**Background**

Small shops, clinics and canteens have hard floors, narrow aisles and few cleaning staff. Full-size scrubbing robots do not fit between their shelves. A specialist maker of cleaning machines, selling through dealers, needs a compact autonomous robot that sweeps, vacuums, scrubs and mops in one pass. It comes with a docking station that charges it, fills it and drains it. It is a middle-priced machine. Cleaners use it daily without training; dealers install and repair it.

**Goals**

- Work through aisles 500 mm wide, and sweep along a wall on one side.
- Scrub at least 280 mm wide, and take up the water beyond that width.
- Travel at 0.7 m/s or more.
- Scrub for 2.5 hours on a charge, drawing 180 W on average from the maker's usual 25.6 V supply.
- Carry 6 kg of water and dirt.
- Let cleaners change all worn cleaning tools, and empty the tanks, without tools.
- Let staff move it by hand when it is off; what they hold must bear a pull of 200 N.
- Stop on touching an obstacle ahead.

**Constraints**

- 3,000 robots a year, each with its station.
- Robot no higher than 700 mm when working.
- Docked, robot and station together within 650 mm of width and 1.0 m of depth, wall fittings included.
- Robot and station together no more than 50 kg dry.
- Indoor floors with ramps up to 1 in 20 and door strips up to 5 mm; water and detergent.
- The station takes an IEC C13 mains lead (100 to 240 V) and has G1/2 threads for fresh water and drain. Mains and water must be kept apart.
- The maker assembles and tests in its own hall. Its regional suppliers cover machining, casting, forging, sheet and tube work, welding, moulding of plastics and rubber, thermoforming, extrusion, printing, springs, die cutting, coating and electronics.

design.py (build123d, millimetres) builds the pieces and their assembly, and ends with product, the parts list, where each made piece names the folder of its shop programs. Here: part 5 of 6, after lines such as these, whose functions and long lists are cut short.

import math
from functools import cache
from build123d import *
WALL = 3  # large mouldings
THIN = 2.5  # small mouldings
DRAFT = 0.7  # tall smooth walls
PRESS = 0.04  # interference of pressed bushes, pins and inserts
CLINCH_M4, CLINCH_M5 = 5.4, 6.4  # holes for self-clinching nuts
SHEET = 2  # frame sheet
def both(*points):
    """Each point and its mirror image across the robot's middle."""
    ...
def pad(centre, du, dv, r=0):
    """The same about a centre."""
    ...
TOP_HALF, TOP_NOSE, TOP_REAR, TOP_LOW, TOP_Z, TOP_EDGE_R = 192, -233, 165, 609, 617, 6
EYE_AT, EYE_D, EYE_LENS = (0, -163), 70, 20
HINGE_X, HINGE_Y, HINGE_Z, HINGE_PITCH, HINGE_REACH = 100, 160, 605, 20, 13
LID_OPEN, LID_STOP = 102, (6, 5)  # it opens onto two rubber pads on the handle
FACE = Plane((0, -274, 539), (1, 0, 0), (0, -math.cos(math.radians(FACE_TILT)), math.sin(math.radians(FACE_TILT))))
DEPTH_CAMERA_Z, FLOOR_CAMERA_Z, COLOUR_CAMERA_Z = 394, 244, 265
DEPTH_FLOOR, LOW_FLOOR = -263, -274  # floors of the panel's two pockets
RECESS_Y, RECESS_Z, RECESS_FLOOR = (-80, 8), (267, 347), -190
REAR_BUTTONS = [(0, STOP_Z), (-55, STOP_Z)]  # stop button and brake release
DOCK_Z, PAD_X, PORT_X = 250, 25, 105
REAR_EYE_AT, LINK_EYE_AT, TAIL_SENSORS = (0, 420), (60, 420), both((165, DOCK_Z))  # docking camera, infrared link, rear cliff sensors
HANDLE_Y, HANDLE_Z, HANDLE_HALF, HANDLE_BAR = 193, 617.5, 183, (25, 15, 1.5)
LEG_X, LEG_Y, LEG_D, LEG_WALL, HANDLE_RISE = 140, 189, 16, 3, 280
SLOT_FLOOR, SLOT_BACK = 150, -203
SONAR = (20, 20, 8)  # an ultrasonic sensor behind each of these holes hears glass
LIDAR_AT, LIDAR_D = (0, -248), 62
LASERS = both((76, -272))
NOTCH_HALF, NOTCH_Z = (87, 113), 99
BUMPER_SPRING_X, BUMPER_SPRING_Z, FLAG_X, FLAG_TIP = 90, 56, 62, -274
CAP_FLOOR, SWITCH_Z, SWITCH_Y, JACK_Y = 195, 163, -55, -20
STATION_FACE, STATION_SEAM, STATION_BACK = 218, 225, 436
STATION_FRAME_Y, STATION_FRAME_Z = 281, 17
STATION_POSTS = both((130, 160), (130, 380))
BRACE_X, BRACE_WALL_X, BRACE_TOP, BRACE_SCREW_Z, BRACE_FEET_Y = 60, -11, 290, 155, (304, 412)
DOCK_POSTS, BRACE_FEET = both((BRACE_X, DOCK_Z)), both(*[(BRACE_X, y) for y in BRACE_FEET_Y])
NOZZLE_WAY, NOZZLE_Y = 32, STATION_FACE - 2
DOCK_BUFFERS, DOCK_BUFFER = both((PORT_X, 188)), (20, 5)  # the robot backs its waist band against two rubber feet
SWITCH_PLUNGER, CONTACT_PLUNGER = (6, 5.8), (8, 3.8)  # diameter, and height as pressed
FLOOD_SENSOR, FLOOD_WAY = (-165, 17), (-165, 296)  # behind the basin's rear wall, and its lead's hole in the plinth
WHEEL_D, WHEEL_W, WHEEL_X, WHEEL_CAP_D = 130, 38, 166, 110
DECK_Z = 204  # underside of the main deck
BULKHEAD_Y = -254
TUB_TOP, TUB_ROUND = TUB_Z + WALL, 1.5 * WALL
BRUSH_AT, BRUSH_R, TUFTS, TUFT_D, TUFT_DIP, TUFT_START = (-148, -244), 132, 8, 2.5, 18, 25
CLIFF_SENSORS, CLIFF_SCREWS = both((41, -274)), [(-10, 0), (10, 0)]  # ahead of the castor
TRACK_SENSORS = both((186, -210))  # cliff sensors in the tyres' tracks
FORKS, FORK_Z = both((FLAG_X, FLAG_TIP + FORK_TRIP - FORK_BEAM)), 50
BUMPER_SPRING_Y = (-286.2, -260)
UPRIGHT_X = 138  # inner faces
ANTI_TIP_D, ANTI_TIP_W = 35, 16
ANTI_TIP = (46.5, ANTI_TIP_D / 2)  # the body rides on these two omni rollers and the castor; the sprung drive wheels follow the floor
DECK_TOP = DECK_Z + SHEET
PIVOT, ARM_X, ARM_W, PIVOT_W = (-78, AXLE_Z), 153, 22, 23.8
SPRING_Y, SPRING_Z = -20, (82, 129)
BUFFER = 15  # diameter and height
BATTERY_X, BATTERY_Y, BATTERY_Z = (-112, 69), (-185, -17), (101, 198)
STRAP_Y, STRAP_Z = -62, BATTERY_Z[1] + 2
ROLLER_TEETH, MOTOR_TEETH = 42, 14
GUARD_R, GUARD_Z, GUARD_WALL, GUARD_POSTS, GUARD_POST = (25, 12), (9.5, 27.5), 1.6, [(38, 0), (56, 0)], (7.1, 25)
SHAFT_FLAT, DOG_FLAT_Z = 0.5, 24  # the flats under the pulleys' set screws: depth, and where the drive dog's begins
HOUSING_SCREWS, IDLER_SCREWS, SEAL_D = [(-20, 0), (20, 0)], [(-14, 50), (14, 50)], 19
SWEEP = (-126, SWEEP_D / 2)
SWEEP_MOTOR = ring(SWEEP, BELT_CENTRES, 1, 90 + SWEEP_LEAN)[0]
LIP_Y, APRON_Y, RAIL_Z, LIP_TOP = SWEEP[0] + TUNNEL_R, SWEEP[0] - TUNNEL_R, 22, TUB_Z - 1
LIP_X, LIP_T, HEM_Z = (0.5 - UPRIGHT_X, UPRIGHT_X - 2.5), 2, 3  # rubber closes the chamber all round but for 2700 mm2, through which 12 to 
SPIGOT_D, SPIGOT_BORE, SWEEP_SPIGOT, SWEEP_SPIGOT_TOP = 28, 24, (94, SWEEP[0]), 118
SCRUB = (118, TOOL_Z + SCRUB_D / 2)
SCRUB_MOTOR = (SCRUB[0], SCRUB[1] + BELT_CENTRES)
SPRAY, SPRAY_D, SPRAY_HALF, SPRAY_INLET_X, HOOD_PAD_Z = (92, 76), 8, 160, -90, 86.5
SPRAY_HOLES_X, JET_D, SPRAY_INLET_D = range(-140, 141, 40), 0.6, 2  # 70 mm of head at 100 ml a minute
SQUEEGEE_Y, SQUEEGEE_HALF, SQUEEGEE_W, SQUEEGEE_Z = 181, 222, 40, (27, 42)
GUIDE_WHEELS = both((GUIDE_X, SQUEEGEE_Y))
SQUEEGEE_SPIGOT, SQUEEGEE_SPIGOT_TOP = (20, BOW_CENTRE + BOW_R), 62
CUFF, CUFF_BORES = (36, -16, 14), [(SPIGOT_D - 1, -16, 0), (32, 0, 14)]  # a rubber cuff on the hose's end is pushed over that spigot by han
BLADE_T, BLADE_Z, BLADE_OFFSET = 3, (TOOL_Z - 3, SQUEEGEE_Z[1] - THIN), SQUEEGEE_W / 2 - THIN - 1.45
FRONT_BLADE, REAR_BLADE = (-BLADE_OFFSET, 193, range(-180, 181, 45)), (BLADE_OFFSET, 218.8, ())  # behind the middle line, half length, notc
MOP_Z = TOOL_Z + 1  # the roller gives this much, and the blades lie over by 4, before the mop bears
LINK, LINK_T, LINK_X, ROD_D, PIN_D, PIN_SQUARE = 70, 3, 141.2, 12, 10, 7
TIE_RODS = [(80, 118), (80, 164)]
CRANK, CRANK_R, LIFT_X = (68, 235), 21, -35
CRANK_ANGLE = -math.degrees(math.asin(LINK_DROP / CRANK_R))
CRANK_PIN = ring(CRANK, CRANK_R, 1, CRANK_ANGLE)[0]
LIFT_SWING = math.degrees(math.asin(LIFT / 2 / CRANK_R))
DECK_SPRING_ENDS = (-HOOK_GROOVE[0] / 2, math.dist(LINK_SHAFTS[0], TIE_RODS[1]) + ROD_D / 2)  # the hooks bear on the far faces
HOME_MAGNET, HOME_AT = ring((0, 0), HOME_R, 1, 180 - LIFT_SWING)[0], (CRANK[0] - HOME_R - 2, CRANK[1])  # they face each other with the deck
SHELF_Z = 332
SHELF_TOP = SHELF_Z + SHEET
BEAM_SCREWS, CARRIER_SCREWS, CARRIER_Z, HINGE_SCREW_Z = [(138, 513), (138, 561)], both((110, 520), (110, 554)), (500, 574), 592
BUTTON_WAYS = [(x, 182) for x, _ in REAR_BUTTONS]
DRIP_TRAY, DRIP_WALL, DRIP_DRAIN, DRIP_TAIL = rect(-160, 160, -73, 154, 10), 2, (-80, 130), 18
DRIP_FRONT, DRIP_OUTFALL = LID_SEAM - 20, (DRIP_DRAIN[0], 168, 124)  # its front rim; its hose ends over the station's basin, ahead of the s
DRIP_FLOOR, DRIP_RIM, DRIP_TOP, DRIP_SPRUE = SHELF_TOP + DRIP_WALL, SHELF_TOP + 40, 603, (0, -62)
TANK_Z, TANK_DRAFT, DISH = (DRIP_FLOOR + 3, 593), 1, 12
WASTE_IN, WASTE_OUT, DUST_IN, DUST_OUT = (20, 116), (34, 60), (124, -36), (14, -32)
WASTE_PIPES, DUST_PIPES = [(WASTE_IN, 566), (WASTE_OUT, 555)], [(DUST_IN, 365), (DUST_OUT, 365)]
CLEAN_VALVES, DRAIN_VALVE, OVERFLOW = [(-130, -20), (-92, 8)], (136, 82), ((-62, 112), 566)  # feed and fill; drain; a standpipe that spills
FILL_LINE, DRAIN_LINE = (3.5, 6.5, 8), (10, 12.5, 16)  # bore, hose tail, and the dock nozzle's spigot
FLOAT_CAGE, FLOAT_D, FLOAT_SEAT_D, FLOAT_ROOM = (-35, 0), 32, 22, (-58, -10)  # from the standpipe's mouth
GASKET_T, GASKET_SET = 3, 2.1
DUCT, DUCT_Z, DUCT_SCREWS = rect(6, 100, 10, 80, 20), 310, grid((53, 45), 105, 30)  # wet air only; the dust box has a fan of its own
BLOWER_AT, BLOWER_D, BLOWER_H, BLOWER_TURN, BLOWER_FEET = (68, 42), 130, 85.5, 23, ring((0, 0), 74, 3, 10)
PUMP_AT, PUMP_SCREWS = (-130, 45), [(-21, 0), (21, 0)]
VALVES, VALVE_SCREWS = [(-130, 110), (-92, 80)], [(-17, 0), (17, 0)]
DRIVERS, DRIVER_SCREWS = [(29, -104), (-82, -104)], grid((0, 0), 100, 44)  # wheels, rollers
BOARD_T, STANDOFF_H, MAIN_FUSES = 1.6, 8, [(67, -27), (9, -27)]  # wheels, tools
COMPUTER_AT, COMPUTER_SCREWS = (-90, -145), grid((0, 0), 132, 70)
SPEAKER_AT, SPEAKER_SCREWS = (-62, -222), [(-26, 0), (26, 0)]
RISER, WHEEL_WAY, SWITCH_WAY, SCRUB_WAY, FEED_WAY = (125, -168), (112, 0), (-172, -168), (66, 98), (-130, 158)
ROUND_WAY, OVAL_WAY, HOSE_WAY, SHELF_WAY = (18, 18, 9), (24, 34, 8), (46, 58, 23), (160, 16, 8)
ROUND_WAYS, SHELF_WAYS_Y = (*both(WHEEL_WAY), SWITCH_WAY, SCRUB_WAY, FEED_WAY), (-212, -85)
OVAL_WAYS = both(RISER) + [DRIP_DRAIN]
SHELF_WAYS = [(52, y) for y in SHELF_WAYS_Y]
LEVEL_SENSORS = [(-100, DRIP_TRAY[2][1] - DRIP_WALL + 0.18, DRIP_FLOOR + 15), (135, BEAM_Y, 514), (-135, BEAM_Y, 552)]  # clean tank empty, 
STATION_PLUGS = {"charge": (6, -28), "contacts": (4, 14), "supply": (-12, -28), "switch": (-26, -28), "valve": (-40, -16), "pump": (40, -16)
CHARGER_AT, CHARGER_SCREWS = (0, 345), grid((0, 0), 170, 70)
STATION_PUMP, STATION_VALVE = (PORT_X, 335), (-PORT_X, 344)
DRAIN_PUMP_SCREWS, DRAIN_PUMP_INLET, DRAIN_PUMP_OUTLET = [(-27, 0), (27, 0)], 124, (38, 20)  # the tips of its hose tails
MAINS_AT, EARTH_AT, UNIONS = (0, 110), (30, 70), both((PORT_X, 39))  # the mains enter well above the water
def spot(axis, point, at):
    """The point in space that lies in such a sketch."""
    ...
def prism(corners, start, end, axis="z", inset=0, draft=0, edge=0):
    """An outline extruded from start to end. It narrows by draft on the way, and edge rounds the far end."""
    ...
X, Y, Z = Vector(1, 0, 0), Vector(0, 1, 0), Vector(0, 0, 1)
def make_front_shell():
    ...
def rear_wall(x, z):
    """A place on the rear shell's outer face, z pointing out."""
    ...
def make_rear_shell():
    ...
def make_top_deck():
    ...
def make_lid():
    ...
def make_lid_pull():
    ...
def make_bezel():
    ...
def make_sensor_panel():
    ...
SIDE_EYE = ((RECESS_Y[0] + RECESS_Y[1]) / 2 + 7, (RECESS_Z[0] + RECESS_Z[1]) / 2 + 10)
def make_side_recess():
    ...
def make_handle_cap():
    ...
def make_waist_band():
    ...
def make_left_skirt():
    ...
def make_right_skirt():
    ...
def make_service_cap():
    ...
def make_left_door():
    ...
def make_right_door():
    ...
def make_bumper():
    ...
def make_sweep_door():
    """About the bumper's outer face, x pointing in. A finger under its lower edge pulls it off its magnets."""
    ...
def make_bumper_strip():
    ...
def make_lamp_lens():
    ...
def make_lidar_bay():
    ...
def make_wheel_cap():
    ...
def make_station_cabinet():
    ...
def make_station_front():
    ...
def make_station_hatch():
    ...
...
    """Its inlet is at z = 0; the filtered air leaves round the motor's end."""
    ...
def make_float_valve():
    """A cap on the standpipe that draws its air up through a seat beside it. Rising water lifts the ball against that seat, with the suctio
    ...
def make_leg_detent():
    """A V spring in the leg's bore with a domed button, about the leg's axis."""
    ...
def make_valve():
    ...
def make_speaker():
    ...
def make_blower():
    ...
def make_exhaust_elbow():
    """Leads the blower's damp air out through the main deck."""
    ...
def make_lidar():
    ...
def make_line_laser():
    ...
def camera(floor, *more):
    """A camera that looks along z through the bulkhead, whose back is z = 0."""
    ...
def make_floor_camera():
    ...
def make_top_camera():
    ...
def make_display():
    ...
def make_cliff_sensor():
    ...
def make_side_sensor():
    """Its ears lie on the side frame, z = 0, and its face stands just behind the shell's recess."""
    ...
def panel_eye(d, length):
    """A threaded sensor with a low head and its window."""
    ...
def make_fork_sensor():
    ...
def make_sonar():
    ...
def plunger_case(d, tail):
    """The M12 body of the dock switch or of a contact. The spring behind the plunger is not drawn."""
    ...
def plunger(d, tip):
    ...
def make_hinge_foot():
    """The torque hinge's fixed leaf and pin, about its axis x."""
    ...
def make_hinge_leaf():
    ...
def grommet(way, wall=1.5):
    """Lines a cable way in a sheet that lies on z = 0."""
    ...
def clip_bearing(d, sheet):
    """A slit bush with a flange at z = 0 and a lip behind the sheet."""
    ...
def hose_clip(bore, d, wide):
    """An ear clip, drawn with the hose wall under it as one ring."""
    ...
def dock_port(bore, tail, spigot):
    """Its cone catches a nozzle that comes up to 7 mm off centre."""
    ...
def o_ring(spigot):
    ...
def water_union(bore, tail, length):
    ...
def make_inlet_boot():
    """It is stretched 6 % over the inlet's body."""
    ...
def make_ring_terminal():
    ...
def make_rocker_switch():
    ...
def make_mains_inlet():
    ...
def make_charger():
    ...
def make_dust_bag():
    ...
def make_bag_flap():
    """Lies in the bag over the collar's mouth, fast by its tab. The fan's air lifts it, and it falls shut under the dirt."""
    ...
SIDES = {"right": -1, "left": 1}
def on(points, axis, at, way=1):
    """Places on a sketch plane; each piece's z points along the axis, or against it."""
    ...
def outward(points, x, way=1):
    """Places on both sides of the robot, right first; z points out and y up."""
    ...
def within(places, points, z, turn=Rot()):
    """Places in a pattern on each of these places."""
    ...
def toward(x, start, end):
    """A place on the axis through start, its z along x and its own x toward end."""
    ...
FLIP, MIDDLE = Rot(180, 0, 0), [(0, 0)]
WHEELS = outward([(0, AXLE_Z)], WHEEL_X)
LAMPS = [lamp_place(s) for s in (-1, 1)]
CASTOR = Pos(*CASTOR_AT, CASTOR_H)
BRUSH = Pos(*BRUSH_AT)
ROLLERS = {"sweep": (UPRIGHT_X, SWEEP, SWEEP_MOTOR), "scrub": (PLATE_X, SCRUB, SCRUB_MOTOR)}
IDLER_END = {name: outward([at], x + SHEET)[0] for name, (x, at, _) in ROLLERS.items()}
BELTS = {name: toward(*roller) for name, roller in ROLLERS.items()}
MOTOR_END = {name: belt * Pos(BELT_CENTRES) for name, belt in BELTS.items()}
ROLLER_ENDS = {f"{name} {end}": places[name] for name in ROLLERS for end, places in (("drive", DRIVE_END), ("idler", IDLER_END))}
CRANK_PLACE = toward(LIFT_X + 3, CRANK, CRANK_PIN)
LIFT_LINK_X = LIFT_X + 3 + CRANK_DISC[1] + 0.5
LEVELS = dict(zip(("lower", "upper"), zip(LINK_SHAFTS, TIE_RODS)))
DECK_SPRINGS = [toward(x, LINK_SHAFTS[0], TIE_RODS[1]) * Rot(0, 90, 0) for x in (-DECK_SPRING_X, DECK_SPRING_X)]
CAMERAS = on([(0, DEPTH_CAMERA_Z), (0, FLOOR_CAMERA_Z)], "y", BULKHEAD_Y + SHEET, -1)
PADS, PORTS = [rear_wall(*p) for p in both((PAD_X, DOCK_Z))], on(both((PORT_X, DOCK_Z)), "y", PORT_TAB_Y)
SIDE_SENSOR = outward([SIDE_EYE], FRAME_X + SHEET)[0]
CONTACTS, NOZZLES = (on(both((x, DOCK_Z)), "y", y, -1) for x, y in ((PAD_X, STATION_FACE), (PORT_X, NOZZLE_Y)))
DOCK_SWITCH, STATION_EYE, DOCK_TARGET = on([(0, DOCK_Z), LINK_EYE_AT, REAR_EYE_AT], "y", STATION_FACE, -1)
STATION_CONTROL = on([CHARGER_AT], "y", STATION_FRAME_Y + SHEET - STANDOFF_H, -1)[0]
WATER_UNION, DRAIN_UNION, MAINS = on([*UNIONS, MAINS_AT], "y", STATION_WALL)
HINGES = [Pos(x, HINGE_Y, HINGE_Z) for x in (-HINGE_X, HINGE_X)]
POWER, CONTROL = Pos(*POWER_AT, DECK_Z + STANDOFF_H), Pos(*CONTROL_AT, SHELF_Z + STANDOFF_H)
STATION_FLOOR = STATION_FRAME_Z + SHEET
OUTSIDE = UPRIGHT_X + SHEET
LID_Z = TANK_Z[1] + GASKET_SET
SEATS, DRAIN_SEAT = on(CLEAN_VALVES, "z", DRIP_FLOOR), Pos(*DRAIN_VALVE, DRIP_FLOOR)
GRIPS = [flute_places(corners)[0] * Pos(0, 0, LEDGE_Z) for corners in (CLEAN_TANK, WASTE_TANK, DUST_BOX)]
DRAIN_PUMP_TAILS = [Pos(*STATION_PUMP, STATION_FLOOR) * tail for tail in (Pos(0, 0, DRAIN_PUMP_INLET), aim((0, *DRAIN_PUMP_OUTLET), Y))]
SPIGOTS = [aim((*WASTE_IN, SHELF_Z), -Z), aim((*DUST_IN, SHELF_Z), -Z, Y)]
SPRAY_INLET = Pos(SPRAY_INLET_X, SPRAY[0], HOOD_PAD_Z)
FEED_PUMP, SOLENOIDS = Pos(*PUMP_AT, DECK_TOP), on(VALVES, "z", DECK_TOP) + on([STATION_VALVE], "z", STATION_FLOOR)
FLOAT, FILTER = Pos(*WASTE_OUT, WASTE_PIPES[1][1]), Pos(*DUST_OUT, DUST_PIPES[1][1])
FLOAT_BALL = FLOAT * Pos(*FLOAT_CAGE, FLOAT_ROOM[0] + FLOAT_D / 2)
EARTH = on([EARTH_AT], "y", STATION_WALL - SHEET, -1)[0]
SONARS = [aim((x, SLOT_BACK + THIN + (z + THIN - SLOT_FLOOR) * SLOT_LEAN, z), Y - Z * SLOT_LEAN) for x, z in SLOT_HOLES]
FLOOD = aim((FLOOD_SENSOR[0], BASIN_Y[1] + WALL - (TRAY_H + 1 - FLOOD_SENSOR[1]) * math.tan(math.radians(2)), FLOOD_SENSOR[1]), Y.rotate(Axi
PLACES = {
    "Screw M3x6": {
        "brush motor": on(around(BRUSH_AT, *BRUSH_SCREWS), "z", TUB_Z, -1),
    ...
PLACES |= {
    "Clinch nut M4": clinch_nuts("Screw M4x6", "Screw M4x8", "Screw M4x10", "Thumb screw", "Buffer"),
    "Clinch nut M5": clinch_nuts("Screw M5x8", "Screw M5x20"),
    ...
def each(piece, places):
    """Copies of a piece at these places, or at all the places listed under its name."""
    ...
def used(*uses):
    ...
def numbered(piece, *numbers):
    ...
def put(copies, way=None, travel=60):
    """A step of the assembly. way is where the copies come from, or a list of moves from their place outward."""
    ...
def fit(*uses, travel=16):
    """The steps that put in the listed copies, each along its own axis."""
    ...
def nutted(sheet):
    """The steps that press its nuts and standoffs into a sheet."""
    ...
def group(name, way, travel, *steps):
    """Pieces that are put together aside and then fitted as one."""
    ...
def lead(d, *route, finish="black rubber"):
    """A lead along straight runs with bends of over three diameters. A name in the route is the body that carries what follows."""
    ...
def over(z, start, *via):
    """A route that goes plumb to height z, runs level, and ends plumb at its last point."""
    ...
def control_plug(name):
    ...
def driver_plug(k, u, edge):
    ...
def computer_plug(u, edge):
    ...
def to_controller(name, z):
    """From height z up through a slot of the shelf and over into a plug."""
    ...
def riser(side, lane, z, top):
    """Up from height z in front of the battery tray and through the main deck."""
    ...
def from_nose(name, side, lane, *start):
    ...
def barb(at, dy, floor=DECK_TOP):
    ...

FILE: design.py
def signal_leads():
    top = lambda at, high: (*at, DECK_TOP + high)
    right_lane = lambda name, start, x, z: lead(3, *over(z, start, (x, start[1] - 25), (x, SHELF_WAYS_Y[1]))[:-1], *to_controller(name, z))
    display = FACE.from_local_coords((0, 10, -16))
    behind = lambda at, depth: (rear_wall(*at) * Pos(0, 0, -depth)).position
    side_lane = lambda s: [(s * 171, 150), (s * 171, DRIP_FRONT - 8)]
    return [
        *[wire for (side, s), lamp in zip(SIDES.items(), LAMPS) for wire in (
            from_nose(f"{side} cliff", s, 0, (*CLIFF_SENSORS[s > 0], TUB_TOP + 10), (*CLIFF_SENSORS[s > 0], 80), (s * 95, -216, 80), (s * 95, -216, 124)),
            from_nose(f"{side} track", s, 7, (*TRACK_SENSORS[s > 0], TUB_TOP + 10), (*TRACK_SENSORS[s > 0], 124), (s * 132, -222, 124)),
            lead(2.6, behind(TAIL_SENSORS[s > 0], 16), *over(396, behind(TAIL_SENSORS[s > 0], 40), *side_lane(s), control_plug(f"{side} tail"))),
            from_nose(f"{side} fork", s, 1, (s * FLAG_X, FORKS[0][1] - 9, FORK_Z + 6), (s * FLAG_X, FORKS[0][1] - 9, 72), (s * 100, -226, 72), (s * 100, -226, 124)),
            lead(2.6, *[(SONARS[s > 0] * Pos(-s * u, 0, SONAR[2] / 2)).position for u in (SONAR[0] / 2, 50)], *riser(s, 8, 0, 288)[2:], *to_controller(f"{side} sonar", 288)),
            from_nose(f"{side} laser", s, 2, (s * 76, -267.5, NOTCH_Z), (s * 76, -267.5, 84), (s * 104, -236, 84), (s * 104, -236, 124)),
            from_nose(f"{side} lamp", s, 3, "bumper", *[(lamp * Pos(*LAMP_PLUG, z - BOARD_T)).position for z in (-11, -24)], "chassis", (s * 128, -250, 124)))],
        from_nose("brush", -1, 4, (BRUSH_AT[0] + 7, BRUSH_AT[1] + 11, 101.8), (BRUSH_AT[0] + 7, BRUSH_AT[1] + 11, 118)),
        right_lane("lift", (LIFT_X - 16.5, CRANK[0] + 96, CRANK[1] + 13), -48, 314), right_lane("fill valve", top(VALVES[1], 50), -58, 310),
        right_lane("feed valve", top(VALVES[0], 50), -64, 306), right_lane("feed pump", top(PUMP_AT, 82), -112, 302),
        lead(3, (DUST_OUT[0] + 8, DUST_OUT[1] - 21.5, 312), (40, SHELF_WAYS_Y[1], 312), *to_controller("fan", 312)),
        lead(3, (BLOWER_AT[0] + 20, BLOWER_AT[1] - 37, 256), *to_controller("blower", 256)),
        lead(3, driver_plug(0, 0, -1), (*driver_plug(0, 0, -1)[:2], 276), *to_controller("drivers", 276)),
        lead(3, *over(238, driver_plug(0, -38, 1), driver_plug(1, 38, 1))),
        lead(4, *over(388, control_plug("computer"), computer_plug(48, 1))),
        *[lead(3, behind(at, 16), *over(at[1], behind(at, 44), (-155, 166), *side_lane(-1), computer_plug(u, 1))[1:]) for at, u in ((REAR_EYE_AT, 10), (LINK_EYE_AT, -10))],
        *[lead(2.6, *over(z + 32, (x, y - 4.5, z + 14), *side_lane(math.copysign(1, x)), control_plug("levels") + Y * dy)) for (x, y, z), dy in zip(LEVEL_SENSORS, (3, 0, -3))],
        lead(2.6, *over(262, (LIFT_X + SHEET + 3, HOME_AT[0], HOME_AT[1] + 10), (-22, -60), (-22, -160))[:-1], (-22, -160, 318), *to_controller("home", 318)),
        lead(3, (*LIDAR_AT, SLOT_FLOOR), (*LIDAR_AT, 128), (-30, -215, 128), *riser(-1, 5, 128, 322), *over(382, (-20, SHELF_WAYS_Y[0], 322), computer_plug(48, -1))),
        lead(3, (-12, BULKHEAD_Y + 16, FLOOR_CAMERA_Z + 20), *over(388, (-12, SHELF_WAYS_Y[0] + 4, FLOOR_CAMERA_Z + 20), computer_plug(32, -1))),
        lead(3, (0, BULKHEAD_Y + 18, DEPTH_CAMERA_Z), *over(DEPTH_CAMERA_Z, (0, -220, 0), computer_plug(16, -1))[1:]),
        lead(4, display, *over(420, display - FACE.z_dir * 40, computer_plug(0, -1))),
        lead(3, *over(400, (*EYE_AT, TOP_Z - THIN - 19), computer_plug(28, 1))),
        lead(2.6, *over(380, (SPEAKER_AT[0] - 19, SPEAKER_AT[1], SHELF_TOP + 20), computer_plug(-20, -1))),
        lead(3, (RECESS_FLOOR + 17.7, *SIDE_EYE), (-150, *SIDE_EYE), (-150, -80, SIDE_EYE[1]), *over(384, (-172, -80, SIDE_EYE[1]), computer_plug(-45, 1)))]


def hoses():
    """The suction hoses are corrugated, and stretch with the wet deck. Each hose runs on over its tail, under a clip; at the squeegee it ends in a cuff."""
    water = lambda *route: lead(8, *route, finish="clear")
    waste = lambda *route: lead(16, *route, finish="grey plastic")
    seat = lambda at: [(*at, DRIP_FLOOR - 26), barb(at, 0)]
    (x, z), (pump_in, pump_out), nozzle_y = UNIONS[0], (tail.position for tail in DRAIN_PUMP_TAILS), NOZZLE_Y - NOZZLE_TAIL
    fill, drain = ((port * Pos(0, 0, -26)).position for port in PORTS)
    inlet = SPRAY_INLET.position + Z * 15
    return [
        lead(32, (*SWEEP_SPIGOT, SWEEP_SPIGOT_TOP), (*SWEEP_SPIGOT, 153), (*DUST_IN, 276), (*DUST_IN, SHELF_Z - SPIGOT_LENGTH), finish="grey plastic"),
        lead(32, "wet deck", (*SQUEEGEE_SPIGOT, SQUEEGEE_SPIGOT_TOP), (*SQUEEGEE_SPIGOT, 110), "chassis", (*WASTE_IN, 285), (*WASTE_IN, SHELF_Z - SPIGOT_LENGTH), finish="grey plastic"),
        water(*seat(CLEAN_VALVES[0]), barb(PUMP_AT, -30)), water(barb(PUMP_AT, 30), barb(VALVES[0], -22)),
        water(barb(VALVES[0], 22), barb(FEED_WAY, 0), (*FEED_WAY, 175), "wet deck", inlet + Z * 24, inlet),
        water(fill, fill - Y * 15, barb(VALVES[1], 37), barb(VALVES[1], 22)), water(*seat(CLEAN_VALVES[1]), barb(VALVES[1], -22)),
        waste((*DRAIN_VALVE, DRIP_FLOOR - 28), (*DRAIN_VALVE, DOCK_Z), drain - Y * 13, drain), waste((*DRIP_DRAIN, SHELF_TOP - DRIP_TAIL), (*DRIP_DRAIN, 180), DRIP_OUTFALL),
        water("station", (x, STATION_WALL - 18, z), (x, STATION_WALL - 25, z), barb(STATION_VALVE, 29, STATION_FLOOR), barb(STATION_VALVE, 22, STATION_FLOOR)),
        water("station", barb(STATION_VALVE, -22, STATION_FLOOR), (x, 295, STATION_FLOOR + 16), (x, 295, DOCK_Z), (x, nozzle_y, DOCK_Z)),
        waste("station", (PORT_X, nozzle_y, DOCK_Z), (*STATION_PUMP, DOCK_Z), pump_in), waste("station", pump_out, (PORT_X, STATION_WALL - 20, z))]


def station_leads():
    charger = lambda x: (x, STATION_FRAME_Y + 32, CHARGER_AT[1] - 50)
    plug = lambda name, out=17, dx=0: [(STATION_CONTROL * Pos(*STATION_PLUGS[name], BOARD_T + rise)).position + X * dx for rise in (0, out)]
    tab, z, lug, lane = STATION_WALL - 26, MAINS_AT[1], (EARTH * Pos(-14, 0, 2.5)).position, plug("link")[1].Y
    to_front = lambda x, z, length: [(x, lane, z), (x, STATION_FACE + length, z)]
    return [
        *[lead(2.6, "station", (x, tab, z + 2), (x, charger(x)[1], z + 2), charger(x), finish=f"{colour} rubber") for x, colour in ((-7, "brown"), (7, "blue"))],
        lead(2.6, "station", (0, tab, z - 2), (0, tab - 20, z - 2), (0, tab - 20, lug.Z), (0, lug.Y, lug.Z), lug, finish="green rubber"),
        lead(2.6, "station", lug, (5, lug.Y, lug.Z), (14, charger(0)[1], lug.Z), charger(14), finish="green rubber"),
        *[lead(d, "station", *plug(name, 24), *over(270, plug(name, 24)[1], charger(x))[1:], finish="red rubber") for name, d, x in (("charge", 5, 30), ("supply", 3, -30))],
        *[lead(3, "station", *plug("contacts", dx=-x / 10), *to_front(x, DOCK_Z, 28), finish=f"{colour} rubber") for x, colour in ((-PAD_X, "red"), (PAD_X, "black"))],
        lead(3, "station", *plug("switch"), *to_front(0, DOCK_Z, 28)), lead(3, "station", *plug("link"), *to_front(*LINK_EYE_AT, 16)),
        lead(2.6, "station", (FLOOD * Pos(0, 0, 9)).position - Z * 8, (*FLOOD_WAY, 4), *over(plug("basin")[0].Z, (*FLOOD_WAY, 0), (FLOOD_WAY[0], lane))[1:-1], *plug("basin")[::-1]),
        *[lead(3, "station", *plug(name), (at[0] * 0.83, lane, 270), *over(200, (at[0] * 0.83, lane, 270), (at[0] + dx, at[1], STATION_FLOOR + high))[1:])
          for name, at, dx, high in (("valve", STATION_VALVE, 0, 50), ("pump", STATION_PUMP, -16, DRAIN_PUMP_INLET - 14))]]


if __name__ == "__main__":
    assembly = Compound(children=[
        Pos() * make_chassis_tub(),  # Chassis tub-1
        Pos() * make_left_upright(),  # Left upright-1
        Pos() * make_right_upright(),  # Right upright-1
        Pos() * make_main_deck(),  # Main deck-1
        Pos() * make_battery_tray(),  # Battery tray-1
        Pos() * make_battery_strap(),  # Battery strap-1
        Pos() * make_battery_gate(),  # Battery gate-1
        aim((sum(BATTERY_X) / 2, STRAP_Y, STRAP_Z), -Z) * make_battery_pad(),  # Battery pad-1
        Pos() * make_battery(),  # Battery-1
        aim((0, LIP_Y + 0.1, 0), X) * make_pickup_lip(),  # Pickup lip-1
        aim((0, APRON_Y + LIP_T / 2 - 0.1, 0), -Y) * make_sweep_apron(),  # Sweep apron-1
        *each(make_end_flap(), [aim((x, *SWEEP), X) for x in (-OUTSIDE, UPRIGHT_X - LIP_T)]),  # End flap
        Pos() * make_grit_ledge(),  # Grit ledge-1
        CASTOR * stack((36, -4, 0), (12, -8.4, 0), (17, -8.4, -6.4), (8, 0, 15)),  # Castor head-1
        CASTOR * make_castor_fork(),  # Castor fork-1
        CASTOR * aim((0, *CASTOR_AXLE), X) * make_castor_wheel(),  # Castor wheel-1
        CASTOR * Pos(0, 0, WALL) * washer(8.4, 24, 2),  # Castor washer-1
        CASTOR * Pos(0, 0, WALL + 2) * nut(8, 13, 9.2),  # Castor nut-1
        *each(make_omni_roller(), outward([ANTI_TIP], OUTSIDE + 0.2)),  # Anti-tip roller
        *each(stack((6, -11, 0), (8, 0, ANTI_TIP_W), (13, ANTI_TIP_W, ANTI_TIP_W + 5.5)), outward([ANTI_TIP], OUTSIDE)),  # Roller pin
        *each(nut(6, 10, 5.2), outward([ANTI_TIP], UPRIGHT_X, -1)),  # Roller nut
        BRUSH * Pos(0, 0, TUB_TOP) * make_brush_motor(),  # Brush motor-1
        BRUSH * Pos(0, 0, TUB_TOP) * make_brush_shaft(),  # Brush motor shaft-1
        BRUSH * make_brush_hub(),  # Brush hub-1
        *each(make_tuft(), [BRUSH * p for p in tuft_places()]),  # Bristle tuft
        *each(make_cliff_sensor(), on(CLIFF_SENSORS, "z", TUB_TOP) + [aim((*at, TUB_TOP), Z, Y) for at in TRACK_SENSORS]),  # Cliff sensor
        *each(make_fork_sensor(), on(FORKS, "z", FORK_Z)),  # Fork sensor
        *each(make_bumper_spring(), on(both((BUMPER_SPRING_X, BUMPER_SPRING_Z)), "y", BUMPER_SPRING_Y[0])),  # Bumper spring

        aim((0, *PIVOT), X) * make_pivot_rod(),  # Pivot rod-1
        *each(make_wheel_arm(), [Pos(-ARM_X), Pos(ARM_X)]),  # Wheel arm
        *each(make_spring_bracket(), [Pos(-OUTSIDE, SPRING_Y) * Rot(0, 0, 180), Pos(OUTSIDE, SPRING_Y)]),  # Spring bracket
        *each(make_wheel_spring(), on(both((ARM_X, SPRING_Y)), "z", SPRING_Z[0])),  # Wheel spring
        *each(make_wheel_stator(), WHEELS),  # Wheel stator
        *each(washer(40, 58, 1.6), within(WHEELS, MIDDLE, 14.4)),  # Wheel encoder
        *each(washer(40, 58, 8), within(WHEELS, MIDDLE, 21)),  # Wheel brake
        *each(washer(89, 95, 22), within(WHEELS, MIDDLE, 8)),  # Wheel magnet ring
        *each(make_wheel_shell(), WHEELS),  # Wheel shell
        *each(make_wheel_cover(), WHEELS),  # Wheel cover
        *each(washer(12, 17.1, 8), within(WHEELS, MIDDLE, 4) + within(WHEELS, MIDDLE, 25)),  # Wheel bearing inner
        *each(washer(17.3, 28, 8), within(WHEELS, MIDDLE, 4) + within(WHEELS, MIDDLE, 25)),  # Wheel bearing outer
        *each(washer(11.2, 19.2, 3), WHEELS),  # Wheel seal
        *each(make_tyre(), WHEELS),  # Tyre
        *each(make_wheel_cap(), within(WHEELS, MIDDLE, WHEEL_W)),  # Wheel cap

        toward(0, SWEEP, SWEEP_MOTOR) * make_sweep_core(),  # Sweep core-1
        toward(0, SWEEP, SWEEP_MOTOR) * make_sweep_sleeve(),  # Sweep bristles-1
        toward(0, SCRUB, SCRUB_MOTOR) * make_scrub_core(),  # Scrub core-1
        toward(0, SCRUB, SCRUB_MOTOR) * make_scrub_sleeve(),  # Scrub sleeve-1
        MOTOR_END["sweep"] * roller_motor(42, 62),  # Sweep motor-1
        MOTOR_END["sweep"] * roller_rotor(42, 62),  # Sweep rotor-1
        MOTOR_END["scrub"] * roller_motor(57, 76),  # Scrub motor-1
        MOTOR_END["scrub"] * roller_rotor(57, 76),  # Scrub rotor-1
        *each(make_drive_dog(), BELTS.values()),  # Drive dog
        *each(make_idler_dog(), [toward(-x - SHEET, roller, motor) * FLIP for x, roller, motor in ROLLERS.values()]),  # Idler dog
        *each(make_idler_plate(), IDLER_END.values()),  # Idler plate
        *each(make_bearing_housing(), within(ROLLER_ENDS.values(), MIDDLE, SHEET)),  # Bearing housing
        *each(washer(8, 12.5, 7), within(ROLLER_ENDS.values(), MIDDLE, SHEET)),  # Roller bearing inner
        *each(washer(13, 22, 7), within(ROLLER_ENDS.values(), MIDDLE, SHEET)),  # Roller bearing outer
        *each(washer(DOG_NECK_D - 0.4, SEAL_D + 0.2, 3), within(ROLLER_ENDS.values(), MIDDLE, -1.2)),  # Roller seal
        *each(make_circlip(), within(ROLLER_ENDS.values(), MIDDLE, CLIP_GROOVE[0])),  # Circlip
        *each(pulley(ROLLER_TEETH, 8, 20, 4, 1), BELTS.values()),  # Roller pulley
        *each(set_screw(4, 6), within(BELTS.values(), [(10 - SHAFT_FLAT, 0)], pulley_hub_z(1), Rot(0, 90, 0))),  # Roller pulley screw
        *each(pulley(MOTOR_TEETH, 5, 12, 3, -1, [-1]), MOTOR_END.values()),  # Motor pulley
        *each(set_screw(3, 3), within(MOTOR_END.values(), [(5.5 - SHAFT_FLAT, 0)], pulley_hub_z(-1), Rot(0, 90, 0))),  # Motor pulley screw
        *each(make_belt(), BELTS.values()),  # Belt
        *each(make_belt_guard(), BELTS.values()),  # Belt guard

        Pos() * make_left_deck_plate(),  # Left deck plate-1
        Pos() * make_right_deck_plate(),  # Right deck plate-1
        Pos() * make_roller_hood(),  # Roller hood-1
        Pos(0, *SPRAY) * make_spray_tube(),  # Spray tube-1
        *each(stack((SPRAY_D - 1.8, -6, 0), (SPRAY_D, 0, 2.8)), outward([SPRAY], SPRAY_HALF)),  # Tube plug
        SPRAY_INLET * stack((5, -5, 0), (8, 0, 4), (6.5, 4, 15), bores=[(2.5, -5, 15)]),  # Hose barb-1
        SPRAY_INLET * Pos(0, 0, -7) * washer(SPRAY_INLET_D, 4, 2),  # Inlet seal-1
        Pos() * make_squeegee_carrier(),  # Squeegee carrier-1
        Pos() * make_front_blade(),  # Front blade-1
        Pos() * make_rear_blade(),  # Rear blade-1
        *each(make_end_blade(), [on_bow(s * (FRONT_BLADE[1] - BLADE_T)) * aim((0, 0, 0), X * s, Y * s) for s in (-1, 1)]),  # End blade
        *each(make_guide_wheel(), on(GUIDE_WHEELS, "z", SQUEEGEE_Z[1] + 0.2)),  # Guide wheel
        Pos() * make_mop_carrier(),  # Mop carrier-1
        Pos(0, 0, MOP_Z) * make_mop_pad(),  # Mop pad-1
        *each(make_tie_rod(), on(TIE_RODS, "x", 0)),  # Tie rod
        *each(make_link_shaft(), [toward(0, *pair) for pair in LEVELS.values()]),  # Link shaft
        *each(make_parallel_link(), [toward(x, *pair) for x in (-LINK_X - LINK_T, LINK_X) for pair in LEVELS.values()]),  # Parallel link
        *each(make_deck_spring(), within(DECK_SPRINGS, MIDDLE, DECK_SPRING_ENDS[0])),  # Deck spring
        Pos() * make_lift_bracket(),  # Lift bracket-1
        aim((LIFT_X, *CRANK), X) * make_lift_motor(),  # Lift motor-1
        CRANK_PLACE * flatted(8, 3, -36, 0, 12),  # Lift motor shaft-1
        CRANK_PLACE * make_crank(),  # Crank-1
        CRANK_PLACE * aim((0, 9, CRANK_HUB[1] / 2), Y) * set_screw(4, 6),  # Crank set screw-1
        CRANK_PLACE * Pos(CRANK_R, 0, CRANK_DISC[1]) * stack((5, -6, 0), (6, 0, 4), (10, 4, 8.5)),  # Crank pin-1
        toward(LIFT_LINK_X, CRANK_PIN, TIE_RODS[1]) * make_lift_link(),  # Lift link-1
        aim((LIFT_LINK_X, *TIE_RODS[1]), X) * clip_bearing(ROD_D, LINK_T),  # Link bush-1
        aim((LIFT_X + SHEET, *HOME_AT), X) * prism(pad((0, 0), 14, 20, 1), 0, 6),  # Home switch-1

        *each(make_side_frame(), [Rot(0, 0, 180), Rot()]),  # Side frame
        Pos() * make_tank_shelf(),  # Tank shelf-1
        Pos() * make_bulkhead(),  # Bulkhead-1
        Pos() * make_rear_beam(),  # Rear beam-1
        Pos() * make_handle_carrier(),  # Handle carrier-1
        Pos(0, HANDLE_Y, HANDLE_Z) * make_handle_bar(),  # Handle bar-1
        *each(make_handle_leg(), on(both((LEG_X, LEG_Y)), "z", DECK_TOP)),  # Handle leg
        *each(make_handle_cap(), outward([(HANDLE_Y, HANDLE_Z)], HANDLE_HALF)),  # Handle cap
        *each(stack((LEG_PIN_D + PRESS, -12, 12), bores=[(2.4, -12, 12)]), outward([(LEG_Y, DECK_TOP + LEG_PIN_Z)], LEG_X)),  # Stop pin
        *each(make_leg_detent(), on(both((LEG_X, LEG_Y)), "z", DECK_TOP + DETENT_Z)),  # Leg detent

        *each(clip_bearing(LEG_D, SHEET), on(both((LEG_X, LEG_Y)), "z", CARRIER_Z[0]) + on(both((LEG_X, LEG_Y)), "z", CARRIER_Z[1], -1)),  # Leg bush
        *each(washer(LEG_D - 3, 26, CARRIER_Z[1] - CARRIER_Z[0] - 6), on(both((LEG_X, LEG_Y)), "z", CARRIER_Z[0] + 3)),  # Friction sleeve
        *each(stack((LID_STOP[0], 0, LID_STOP[1])), on(both((HINGE_X, HANDLE_Z)), "y", HANDLE_Y - HANDLE_BAR[0] / 2, -1)),  # Lid stop

        Pos() * make_drip_tray(),  # Drip tray-1
        Pos() * make_clean_tank(),  # Clean tank-1
        Pos() * make_waste_tank(),  # Waste tank-1
        Pos() * make_dust_box(),  # Dust box-1
        *each(make_tank_grip(), GRIPS[:2]),  # Tank grip
        GRIPS[2] * make_dust_grip(),  # Dust grip-1
        Pos(0, 0, TANK_Z[1]) * make_clean_lid(),  # Clean lid-1
        Pos(0, 0, LID_Z) * make_waste_lid(),  # Waste lid-1
        Pos(0, 0, LID_Z) * make_dust_lid(),  # Dust lid-1
        Pos(0, 0, LID_Z - GASKET_T) * make_waste_gasket(),  # Waste gasket-1
        Pos(0, 0, LID_Z - GASKET_T) * make_dust_gasket(),  # Dust gasket-1
        *each(make_port_gasket(), on([WASTE_IN, WASTE_OUT, DUST_IN, DUST_OUT], "z", DRIP_FLOOR)),  # Port gasket
        *each(stack((12.5, 0, 8), (8.6, -14, 0), (11, 8, 20), bores=[(5, -14, 20)]), on(CLEAN_VALVES, "z", TANK_Z[0])),  # Tank valve
        Pos(*DRAIN_VALVE, TANK_Z[0]) * stack((20.5, 0, 8), (14, -14, 0), bores=[(DRAIN_LINE[0], -14, 8)]),  # Drain valve-1
        FLOAT * make_float_valve(),  # Float valve-1
        FLOAT_BALL * Solid.make_sphere(FLOAT_D / 2),  # Float ball-1
        Pos(*WASTE_IN, WASTE_PIPES[0][1]) * stack((46, -66, 14), bores=[(26, -66, -58), (43, -58, 12.5)]),  # Debris sock-1
        FLOAT * Pos(0, 0, -8) * washer(24.8, 30, 6),  # Float collar-1
        FILTER * stack((60, -10, 150), bores=[(30.2, -10, 0), (34, -8, -2), (26, 0, 146)]),  # Air filter-1
        FILTER * Pos(0, 0, -8) * washer(28.6, 34, 6),  # Filter collar-1
        Pos(*DUST_IN, DUST_PIPES[0][1]) * make_dust_bag(),  # Dust bag-1
        Pos(*DUST_IN, DUST_PIPES[0][1]) * make_bag_flap(),  # Bag flap-1
        Pos() * make_air_duct(),  # Air duct-1
        *each(make_hose_spigot(), SPIGOTS),  # Hose spigot
        Pos(*BLOWER_AT, DECK_TOP + BUFFER) * make_blower(),  # Blower-1
        Pos(*BLOWER_AT) * Rot(0, 0, BLOWER_TURN) * make_exhaust_elbow(),  # Exhaust elbow-1
        aim((*DUST_OUT, SHELF_Z), -Z) * make_dust_fan(),  # Dust fan-1
        aim((*BLOWER_AT, DUCT_Z), -Z) * make_blower_gasket(),  # Blower gasket-1
        FEED_PUMP * make_pump(),  # Pump-1
        *each(make_valve(), SOLENOIDS),  # Solenoid valve

        *each(grommet(ROUND_WAY), on(ROUND_WAYS, "z", DECK_Z) + on(BUTTON_WAYS, "z", CARRIER_Z[0])),  # Cable grommet
        *each(grommet(OVAL_WAY), on(OVAL_WAYS, "z", DECK_Z)),  # Oval grommet
        *each(grommet(SHELF_WAY), on(SHELF_WAYS, "z", SHELF_Z)),  # Edge guard
        *each(prism(pad((0, 0), 20, 28, 2), 0, 9, edge=1), [aim(at, -Y.rotate(Axis.X, -tilt)) for at, tilt in zip(LEVEL_SENSORS, (DRAFT, 0, 0))] + [FLOOD]),  # Level sensor
        POWER * make_power_board(),  # Power board-1
        CONTROL * make_controller_board(),  # Controller board-1
        *each(make_lamp_board(), within(LAMPS, MIDDLE, -11 - BOARD_T)),  # Lamp board
        *each(make_driver(), on(DRIVERS, "z", DECK_TOP)),  # Motor driver
        Pos(*COMPUTER_AT, SHELF_TOP) * make_computer(),  # Computer-1
        Pos(*SPEAKER_AT, SHELF_TOP) * make_speaker(),  # Speaker-1
        Pos(*LIDAR_AT, SLOT_FLOOR) * make_lidar(),  # Lidar-1
        *each(make_line_laser(), on(LASERS, "z", NOTCH_Z)),  # Line laser
        *each(make_sonar(), SONARS),  # Sonar
        CAMERAS[0] * camera(DEPTH_FLOOR),  # Depth camera-1
        CAMERAS[1] * make_floor_camera(),  # Floor camera-1
        Pos(*EYE_AT, TOP_Z - THIN - 9) * make_top_camera(),  # Top camera-1
        Pos(*EYE_AT, TOP_Z - 0.8) * make_camera_disc(),  # Camera disc-1
        SIDE_SENSOR * make_side_sensor(),  # Side sensor-1
        rear_wall(*REAR_EYE_AT) * panel_eye(22, 16),  # Rear camera-1
        *each(panel_eye(22, 16), [rear_wall(*p) for p in TAIL_SENSORS]),  # Rear cliff sensor
        *each(panel_eye(12, 16), [rear_wall(*LINK_EYE_AT), STATION_EYE]),  # Infrared link
        FACE.location * make_display(),  # Display-1
        rear_wall(*REAR_BUTTONS[0]) * stack((22, -36, 0), (29.5, 0, 11), (16, 11, 20), (30, 20, 32)),  # Stop button-1
        rear_wall(*REAR_BUTTONS[1]) * stack((22, -36, 0), (26, 0, 2), (17, 2, 4)),  # Brake release-1
        aim((-CAP_FLOOR, SWITCH_Y, SWITCH_Z), -X) * make_rocker_switch(),  # Main switch-1
        aim((-CAP_FLOOR, JACK_Y, SWITCH_Z), -X) * stack((10, 0, 2), (8, -8, 0), (6.5, -13, -8), bores=[(5.6, -7, 2)]),  # Charging socket-1
        aim((2 - CAP_FLOOR, JACK_Y, SWITCH_Z), X) * nut(8, 13, 4),  # Socket nut-1
        *each(make_charging_pad(), PADS),  # Charging pad
        *each(stack((18, 0, 2), (12, -16, 0), (6.5, -26, -16), bores=[(8.6, -13, 2), (4, -26, 0)]), SEATS),  # Water port
        DRAIN_SEAT * stack((26, 0, 2), (20, -16, 0), (DRAIN_LINE[1], -28, -16), bores=[(14, -13, 2), (DRAIN_LINE[0], -28, 0)]),  # Drain seat-1
        PORTS[0] * dock_port(*FILL_LINE),  # Dock port-1
        PORTS[1] * dock_port(*DRAIN_LINE),  # Drain port-1

        Pos() * make_front_shell(),  # Front shell-1
        Pos() * make_rear_shell(),  # Rear shell-1
        Pos() * make_top_deck(),  # Top deck-1
        Pos() * make_lid(),  # Lid-1
        Pos() * make_lid_pull(),  # Lid pull-1
        *each(make_hinge_foot(), HINGES),  # Hinge foot
        *each(make_hinge_leaf(), HINGES),  # Hinge leaf
        FACE.location * make_bezel(),  # Bezel-1
        Pos() * make_sensor_panel(),  # Sensor panel-1
        RECESS_PLACE * make_side_recess(),  # Side recess-1
        Pos() * make_waist_band(),  # Waist band-1
        Pos() * make_left_skirt(),  # Left skirt-1
        Pos() * make_right_skirt(),  # Right skirt-1
        Pos() * make_service_cap(),  # Service cap-1
        Pos() * make_left_door(),  # Left door-1
        Pos() * make_right_door(),  # Right door-1
        *each(stack((8, 0, 3)), "Magnet"),  # Magnet
        Pos() * make_bumper(),  # Bumper-1
        Pos() * make_bumper_strip(),  # Bumper strip-1
        SWEEP_DOOR_PLACE * make_sweep_door(),  # Sweep door-1
        *each(make_lamp_lens(), LAMPS),  # Lamp lens
        Pos() * make_lidar_bay(),  # Lidar bay-1

        Pos() * make_station_tray(),  # Station tray-1
        Pos() * make_station_frame(),  # Station frame-1
        *each(make_station_brace(), [Pos(-BRACE_X), Pos(BRACE_X)]),  # Station brace
        Pos() * make_station_cabinet(),  # Station cabinet-1
        Pos() * make_station_front(),  # Station front-1
        HATCH_PLACE * make_station_hatch(),  # Station hatch-1
        *each(nut(4, 8, STATION_FRAME_Y - STATION_FACE - WALL), on(STATION_POSTS + DOCK_POSTS, "y", STATION_FACE + WALL)),  # Station post
        NOZZLES[0] * make_dock_nozzle(),  # Dock nozzle-1
        NOZZLES[1] * make_drain_nozzle(),  # Drain nozzle-1
        NOZZLES[0] * Pos(0, 0, sum(O_GROOVE_Z) / 2) * o_ring(FILL_LINE[2]),  # Fill O-ring-1
        NOZZLES[1] * Pos(0, 0, sum(O_GROOVE_Z) / 2) * o_ring(DRAIN_LINE[2]),  # Drain O-ring-1
        *each(washer(16.2, NOZZLE_WAY + 8, 1), within(NOZZLES, MIDDLE, -1)),  # Nozzle washer
        *each(stack((NOZZLE_WAY + 5, -1, 0), (NOZZLE_WAY, -4, -1), (NOZZLE_WAY + 3, -5.5, -4), bores=[(11.8, -2.8, 0), (14, -5.5, -2.8)]), within(NOZZLES, MIDDLE, -1)),  # Nozzle grommet
        *each(plunger_case(CONTACT_PLUNGER[0], 4), CONTACTS),  # Spring contact
        *each(plunger(*CONTACT_PLUNGER), CONTACTS),  # Contact plunger
        on([CHARGER_AT], "y", STATION_FRAME_Y + SHEET)[0] * make_charger(),  # Charger-1
        STATION_CONTROL * make_station_board(),  # Station board-1
        DOCK_SWITCH * plunger_case(SWITCH_PLUNGER[0], 9),  # Dock switch-1
        DOCK_SWITCH * plunger(*SWITCH_PLUNGER),  # Switch plunger-1
        *each(stack((DOCK_BUFFER[0], 0, DOCK_BUFFER[1])), on(DOCK_BUFFERS, "y", STATION_FACE, -1)),  # Dock buffer
        DOCK_TARGET * prism(pad((0, 0), 60, 60, 3), 0, 0.5),  # Dock target-1
        Pos(*STATION_PUMP, STATION_FLOOR) * make_drain_pump(),  # Drain pump-1
        MAINS * make_mains_inlet(),  # Mains inlet-1
        MAINS * make_inlet_boot(),  # Inlet boot-1
        EARTH * Pos(0, 0, -SHEET) * stack((4, 0, 12)),  # Earth stud-1
        EARTH * washer(4.3, 8, 0.5),  # Earth washer-1
        EARTH * Pos(0, 0, 0.5) * make_ring_terminal(),  # Earth terminal-1
        EARTH * Pos(0, 0, 1.3) * nut(4, 7, 3.2),  # Earth nut-1
        WATER_UNION * water_union(4, FILL_LINE[1], 18),  # Water union-1
        DRAIN_UNION * water_union(*DRAIN_LINE[:2], 20),  # Drain union-1
        WATER_UNION * Pos(0, 0, 10) * stack((28, 0, 42), (21, 42, 54), bores=[(21, 0, 13), (8, 13, 54)]),  # Pressure reducer-1
        *each(nut(21, 26, 5), on(UNIONS, "y", STATION_WALL)),  # Union nut

        *each(screw(3, 6, 5.7, 1.65), "Screw M3x6"),  # Screw M3x6
        *each(screw(4, 6, 7.6, 2.2), "Screw M4x6"),  # Screw M4x6
        *each(screw(4, 8, 7.6, 2.2), "Screw M4x8"),  # Screw M4x8
        *each(screw(4, 10, 7.6, 2.2), "Screw M4x10"),  # Screw M4x10
        *each(screw(5, 8, 9.5, 2.75), "Screw M5x8"),  # Screw M5x8
        *each(screw(5, 20, 9.5, 2.75), "Screw M5x20"),  # Screw M5x20
        *each(screw(5, 10, 9.5, 2.75), "Screw M5x10"),  # Screw M5x10
        *each(screw(3.5, 9.5, 6.6, 2.9, 0.8, 0.2), "Large tapping screw"),  # Large tapping screw
        *each(screw(2.9, 9.5, 5.5, 2.4, 0.8, 0.2), "Small tapping screw"),  # Small tapping screw
        *each(stack((4, -8, 0), (8, 0, 6), (16, 6, 9.5)), "Thumb screw"),  # Thumb screw
        *each(set_screw(5, 6), "Axle set screw"),  # Axle set screw
        *each(stack((INSERT_HOLE + PRESS, -6, 0), bores=[(4, -6, 0)]), "Insert"),  # Insert
        *each(stack((7.9, 0, 2), (CLINCH_M4, -0.9, 0), bores=[(4, -0.9, 2)]), "Clinch nut M4"),  # Clinch nut M4
        *each(stack((8.7, 0, 2), (CLINCH_M5, -0.9, 0), bores=[(5, -0.9, 2)]), "Clinch nut M5"),  # Clinch nut M5
        *each(washer(22, 29, 6), "Ring nut"),  # Ring nut
        *each(washer(4, *GUARD_POST), "Guard post"),  # Guard post
        *each(hose_clip(6.5, 9.4, 6), "Hose clip"),  # Hose clip
        *each(hose_clip(DRAIN_LINE[1], 16.4, 7), "Drain clip"),  # Drain clip
        *each(hose_clip(SPIGOT_D + 0.3, 33, 7), "Suction clip"),  # Suction clip
        *each(stack(CUFF, bores=CUFF_BORES), "Hose cuff"),  # Hose cuff
        *each(washer(5.3, 10, BUFFER), "Arm stop"),  # Arm stop
        *each(washer(9.6, BUFFER, BUFFER), "Arm stop"),  # Stop sleeve
        *each(washer(3.2, 9, 0.8), "Washer M3"),  # Washer M3
        *each(washer(4.3, 12, 1), "Washer M4"),  # Washer M4
        *each(washer(4.3, 16, 1), "Bumper washer"),  # Bumper washer
        *each(washer(5.3, 15, 1.2), "Washer M5"),  # Washer M5
        *each(washer(6.4, 18, 1.6), "Washer M6"),  # Washer M6
        *each(nut(6, 10, 5.2), "Nut M6"),  # Nut M6
        *each(nut(12, 18, 6), "Nut M12"),  # Nut M12
        *each(nut(16, 22, 5), "Nut M16"),  # Nut M16
        *each(nut(20, 26, 5), "Nut M20"),  # Nut M20
        *each(stack((18, 0, 1), (12 + PRESS, -6, 0), bores=[(PIN_D + 0.04, -6, 1)]), "Bush"),  # Bush
        *each(stack((BUFFER, 0, BUFFER), (4, -6, 0), bores=[(4, BUFFER - 5, BUFFER)]), "Buffer"),  # Buffer
        *each(washer(3, 4.2, STANDOFF_H), "Standoff"),  # Standoff
    ])

    WHITE, DARK, BLACK = "#d5d8da plastic", "#45484c plastic", "#1d1e20 plastic"
    CHARCOAL, STEEL, STAINLESS = "#303235 plastic", "galvanised steel DX51D", "stainless steel 304"
    HUB_MOTOR = "brushless hub motor wheel 130 mm, 24 V 100 W, with encoder and spring brake"
    CASTOR_UNIT = "light-duty stem castor, 50 mm rubber wheel, M8 stem, 40 kg"
    BRUSH_UNIT, LIFT_UNIT = "spur gear motor 37 mm, 24 V 7 W, 30:1, 200 rpm", "worm gear motor 58 x 40, 24 V 15 W, 10 rpm, self-locking, with encoder"
    SWEEP_UNIT, SCRUB_UNIT = "brushless motor 42 mm, 24 V 35 W, 3000 rpm, Hall sensors, D shaft, IP65", "brushless motor 57 mm, 24 V 90 W, 2400 rpm, Hall sensors, D shaft, IP65"
    HINGE_UNIT, STOP_UNIT = "torque hinge 32 mm, 0.8 N m", "rubber stop bush 15 x 15 on a steel core, for M5"
    BARB_UNIT = "bottom-sealing hose barb M5, 6 mm hose"
    DOCK_SWITCH_UNIT = "sealed spring-return plunger switch M12, normally open, 1 mm pretravel, 4 mm overtravel, 24 V 3 A"
    CONTACT_UNIT = "spring-loaded charging contact M12, 15 A, 5 mm stroke, 6 N"
    PLUNGERS = {"dock switch": (DOCK_SWITCH, "Switch plunger-1", "Dock switch-1", "Rear shell-1"),  # place, plunger, its case, and what presses it
                **{f"{side} contact": (CONTACTS[k - 1], f"Contact plunger-{k}", f"Spring contact-{k}", f"Charging pad-{k}") for k, side in enumerate(SIDES, 1)}}
    BAG_UNIT = "nonwoven dust bag 0.8 L with collar and non-return flap"
    FLOAT_UNIT, FILTER_UNIT = "ball float shut-off with hanging cage and rubber collar", "pleated HEPA filter cartridge 60 x 160 with rubber collar"
    SIDE_NUMBERS = list(enumerate(SIDES, 1))
    ROLLER_NUMBERS = list(enumerate(ROLLERS, 1))
    LIFT_UP, LIFT_DOWN = LIFT_SWING - CRANK_ANGLE, -LIFT_SWING - CRANK_ANGLE

    def made(material, finish, *names, **words):
        return {name: {"folder": name.lower().replace(" ", "_"), "material": material, "finish": finish, **words} for name in names}

    def bought(name, material, finish, grams, *threads, **words):
        return {"bought": name, "material": material, "finish": finish, "grams": grams, **({"threads": sum(threads, [])} if threads else {}), **words}

    def thread(d, start, end, points=MIDDLE, axis="z", male=False, pitch=None):
        pitch = pitch or {3: 0.5, 4: 0.7, 5: 0.8, 6: 1, 8: 1.25, 12: 1.75}[d]
        return [{"male": male, "d": d, "pitch": pitch, "from": list(spot(axis, p, start)), "to": list(spot(axis, p, end))} for p in points]

    def of(k, *pieces):
        """Copy number k of each piece."""
        return [f"{piece}-{k}" for piece in pieces]

    def joined(copies, base, how):
        return [[copy, base, how] for copy in copies]

    def on_hosts(how, *pieces):
        """The joins of pieces whose places are listed by the copy that carries them."""
        return [[copy, host, how] for host in dict.fromkeys(use for piece in pieces for use in PLACES[piece]) for copy in used(host)]

    def with_fittings(bodies):
        """Each body with the nuts, standoffs and clips that its copies carry."""
        return {name: copies + used(*copies) for name, copies in bodies.items()}

    def hinge(name, base, at, axis=(1, 0, 0), **words):
        return {"name": name, "type": "hinge", "on": base, "moves": name, "at": list(at), "axis": list(axis), **words}

    def slide(name, at, axis, end, start=0, base="chassis", **words):
        return {"name": name, "type": "slide", "on": base, "moves": name, "at": list(at), "axis": list(axis), "range": [start, end], **words}

    def wheel_fixed(k):
        return of(k, "Wheel stator", "Wheel encoder", "Wheel brake") + numbered("Wheel bearing inner", k, k + 2)

    def wheel_turning(k):
        return of(k, "Wheel shell", "Wheel cover", "Wheel magnet ring", "Wheel seal", "Tyre") + numbered("Wheel bearing outer", k, k + 2)

    def bearing_steps(k, end, dog, out):
        """Seal, bearing and dog of one roller end."""
        return [put(f"Roller seal-{k}", out, 20),
                *group(f"{end} bearing", out, 20, put(f"Bearing housing-{k}"), put(of(k, "Roller bearing inner", "Roller bearing outer"), -out, 15)),
                *fit(f"{end} housing"), put(dog, -out, 45), put(f"Circlip-{k}", out, 30)]

    def drive_steps(k, name):
        """A roller's drive on its left side plate."""
        radial = BELTS[name].x_axis.direction
        return [*bearing_steps(2 * k - 1, f"{name} drive", f"Drive dog-{k}", X), put(of(1, f"{name.title()} motor", f"{name.title()} rotor"), -X, 40),
                *fit(f"{name} motor"), put(of(k, "Roller pulley", "Motor pulley"), X, 40), put(of(k, "Roller pulley screw", "Motor pulley screw"), radial, 10),
                {"put": [f"Belt-{k}"], "in_place": "wound"},  # the endless belt is slipped over its pulleys before the motor is drawn tight
                put(f"Belt guard-{k}", X, 30), *fit(f"{name} guard")]

    def roller_steps(k, name, sleeve, *idler_steps):
        """Each roller goes in through its door in the right side."""
        return [*group(f"{name} roller", -X, 420, put(f"{name.title()} core-1"), put(sleeve, X, 330)),
                *group(f"{name} idler", -X, 100, *nutted(f"Idler plate-{k}"), *idler_steps, *bearing_steps(2 * k, f"{name} idler", f"Idler dog-{k}", -X)),
                put(used(f"{name} idler plate"), -X, 100)]

    def link_steps(side):
        first, out = 1 if side == "right" else 3, X * SIDES[side]
        return [step for k, name in enumerate(LEVELS, first)
                for step in (*group(f"{side} {name} link", out, 40, put(f"Parallel link-{k}"), *fit(f"{side} {name} bush")), *fit(f"{side} {name} link"))]

    def arm_steps(k, side):
        out = X * SIDES[side]
        return [*group(f"{side} arm", out, 40, put(f"Wheel arm-{k}"), *fit(f"{side} arm bushes")), put(f"Wheel spring-{k}", [Z * 6, out * 50]),
                *group(f"{side} spring bracket", [Z * 18, out * 50], 0, *nutted(f"Spring bracket-{k}"), *fit(f"{side} spring seat")),
                *[put(of(n, "Arm stop", "Stop sleeve"), out, 20) for n in (2 * k - 1, 2 * k)],
                put(f"Anti-tip roller-{k}", out, 20), put(f"Roller pin-{k}", out, 30), put(f"Roller nut-{k}", -out, 15)]

    def wheel_steps(k, side):
        out = X * SIDES[side]
        return [put(wheel_fixed(k) + wheel_turning(k), out), *fit(f"{side} axle"), put(f"Wheel cap-{k}", out, 20), *fit(f"{side} wheel cap")]

    def lamp_steps(k, side):
        out = LAMPS[k - 1].z_axis.direction
        return group(f"{side} lamp", out, 30, put(f"Lamp lens-{k}"), put(f"Lamp board-{k}", -out, 20), *fit(f"{side} lamp"))

    def clips(*fittings):
        return fit(*fittings, travel=10)

    def for_both(steps):
        return [step for pair in SIDE_NUMBERS for step in steps(*pair)]

    REAR_OUT, FACE_OUT = rear_wall(0, DOCK_Z).z_axis.direction, FACE.z_dir
    DECK_GROMMETS = numbered("Cable grommet", 1, 2, 3, 4, 5) + numbered("Oval grommet", 1, 2, 3)
    DECK_UNITS, STATION_UNITS = ["Pump-1", *numbered("Solenoid valve", 1, 2)], ["Drain pump-1", "Solenoid valve-3"]
    SEAT_COPIES, PORT_COPIES = [*numbered("Water port", 1, 2), "Drain seat-1"], of(1, "Dock port", "Drain port")
    NOZZLE_COPIES, UNION_COPIES, O_RINGS = of(1, "Dock nozzle", "Drain nozzle"), of(1, "Water union", "Drain union"), of(1, "Fill O-ring", "Drain O-ring")
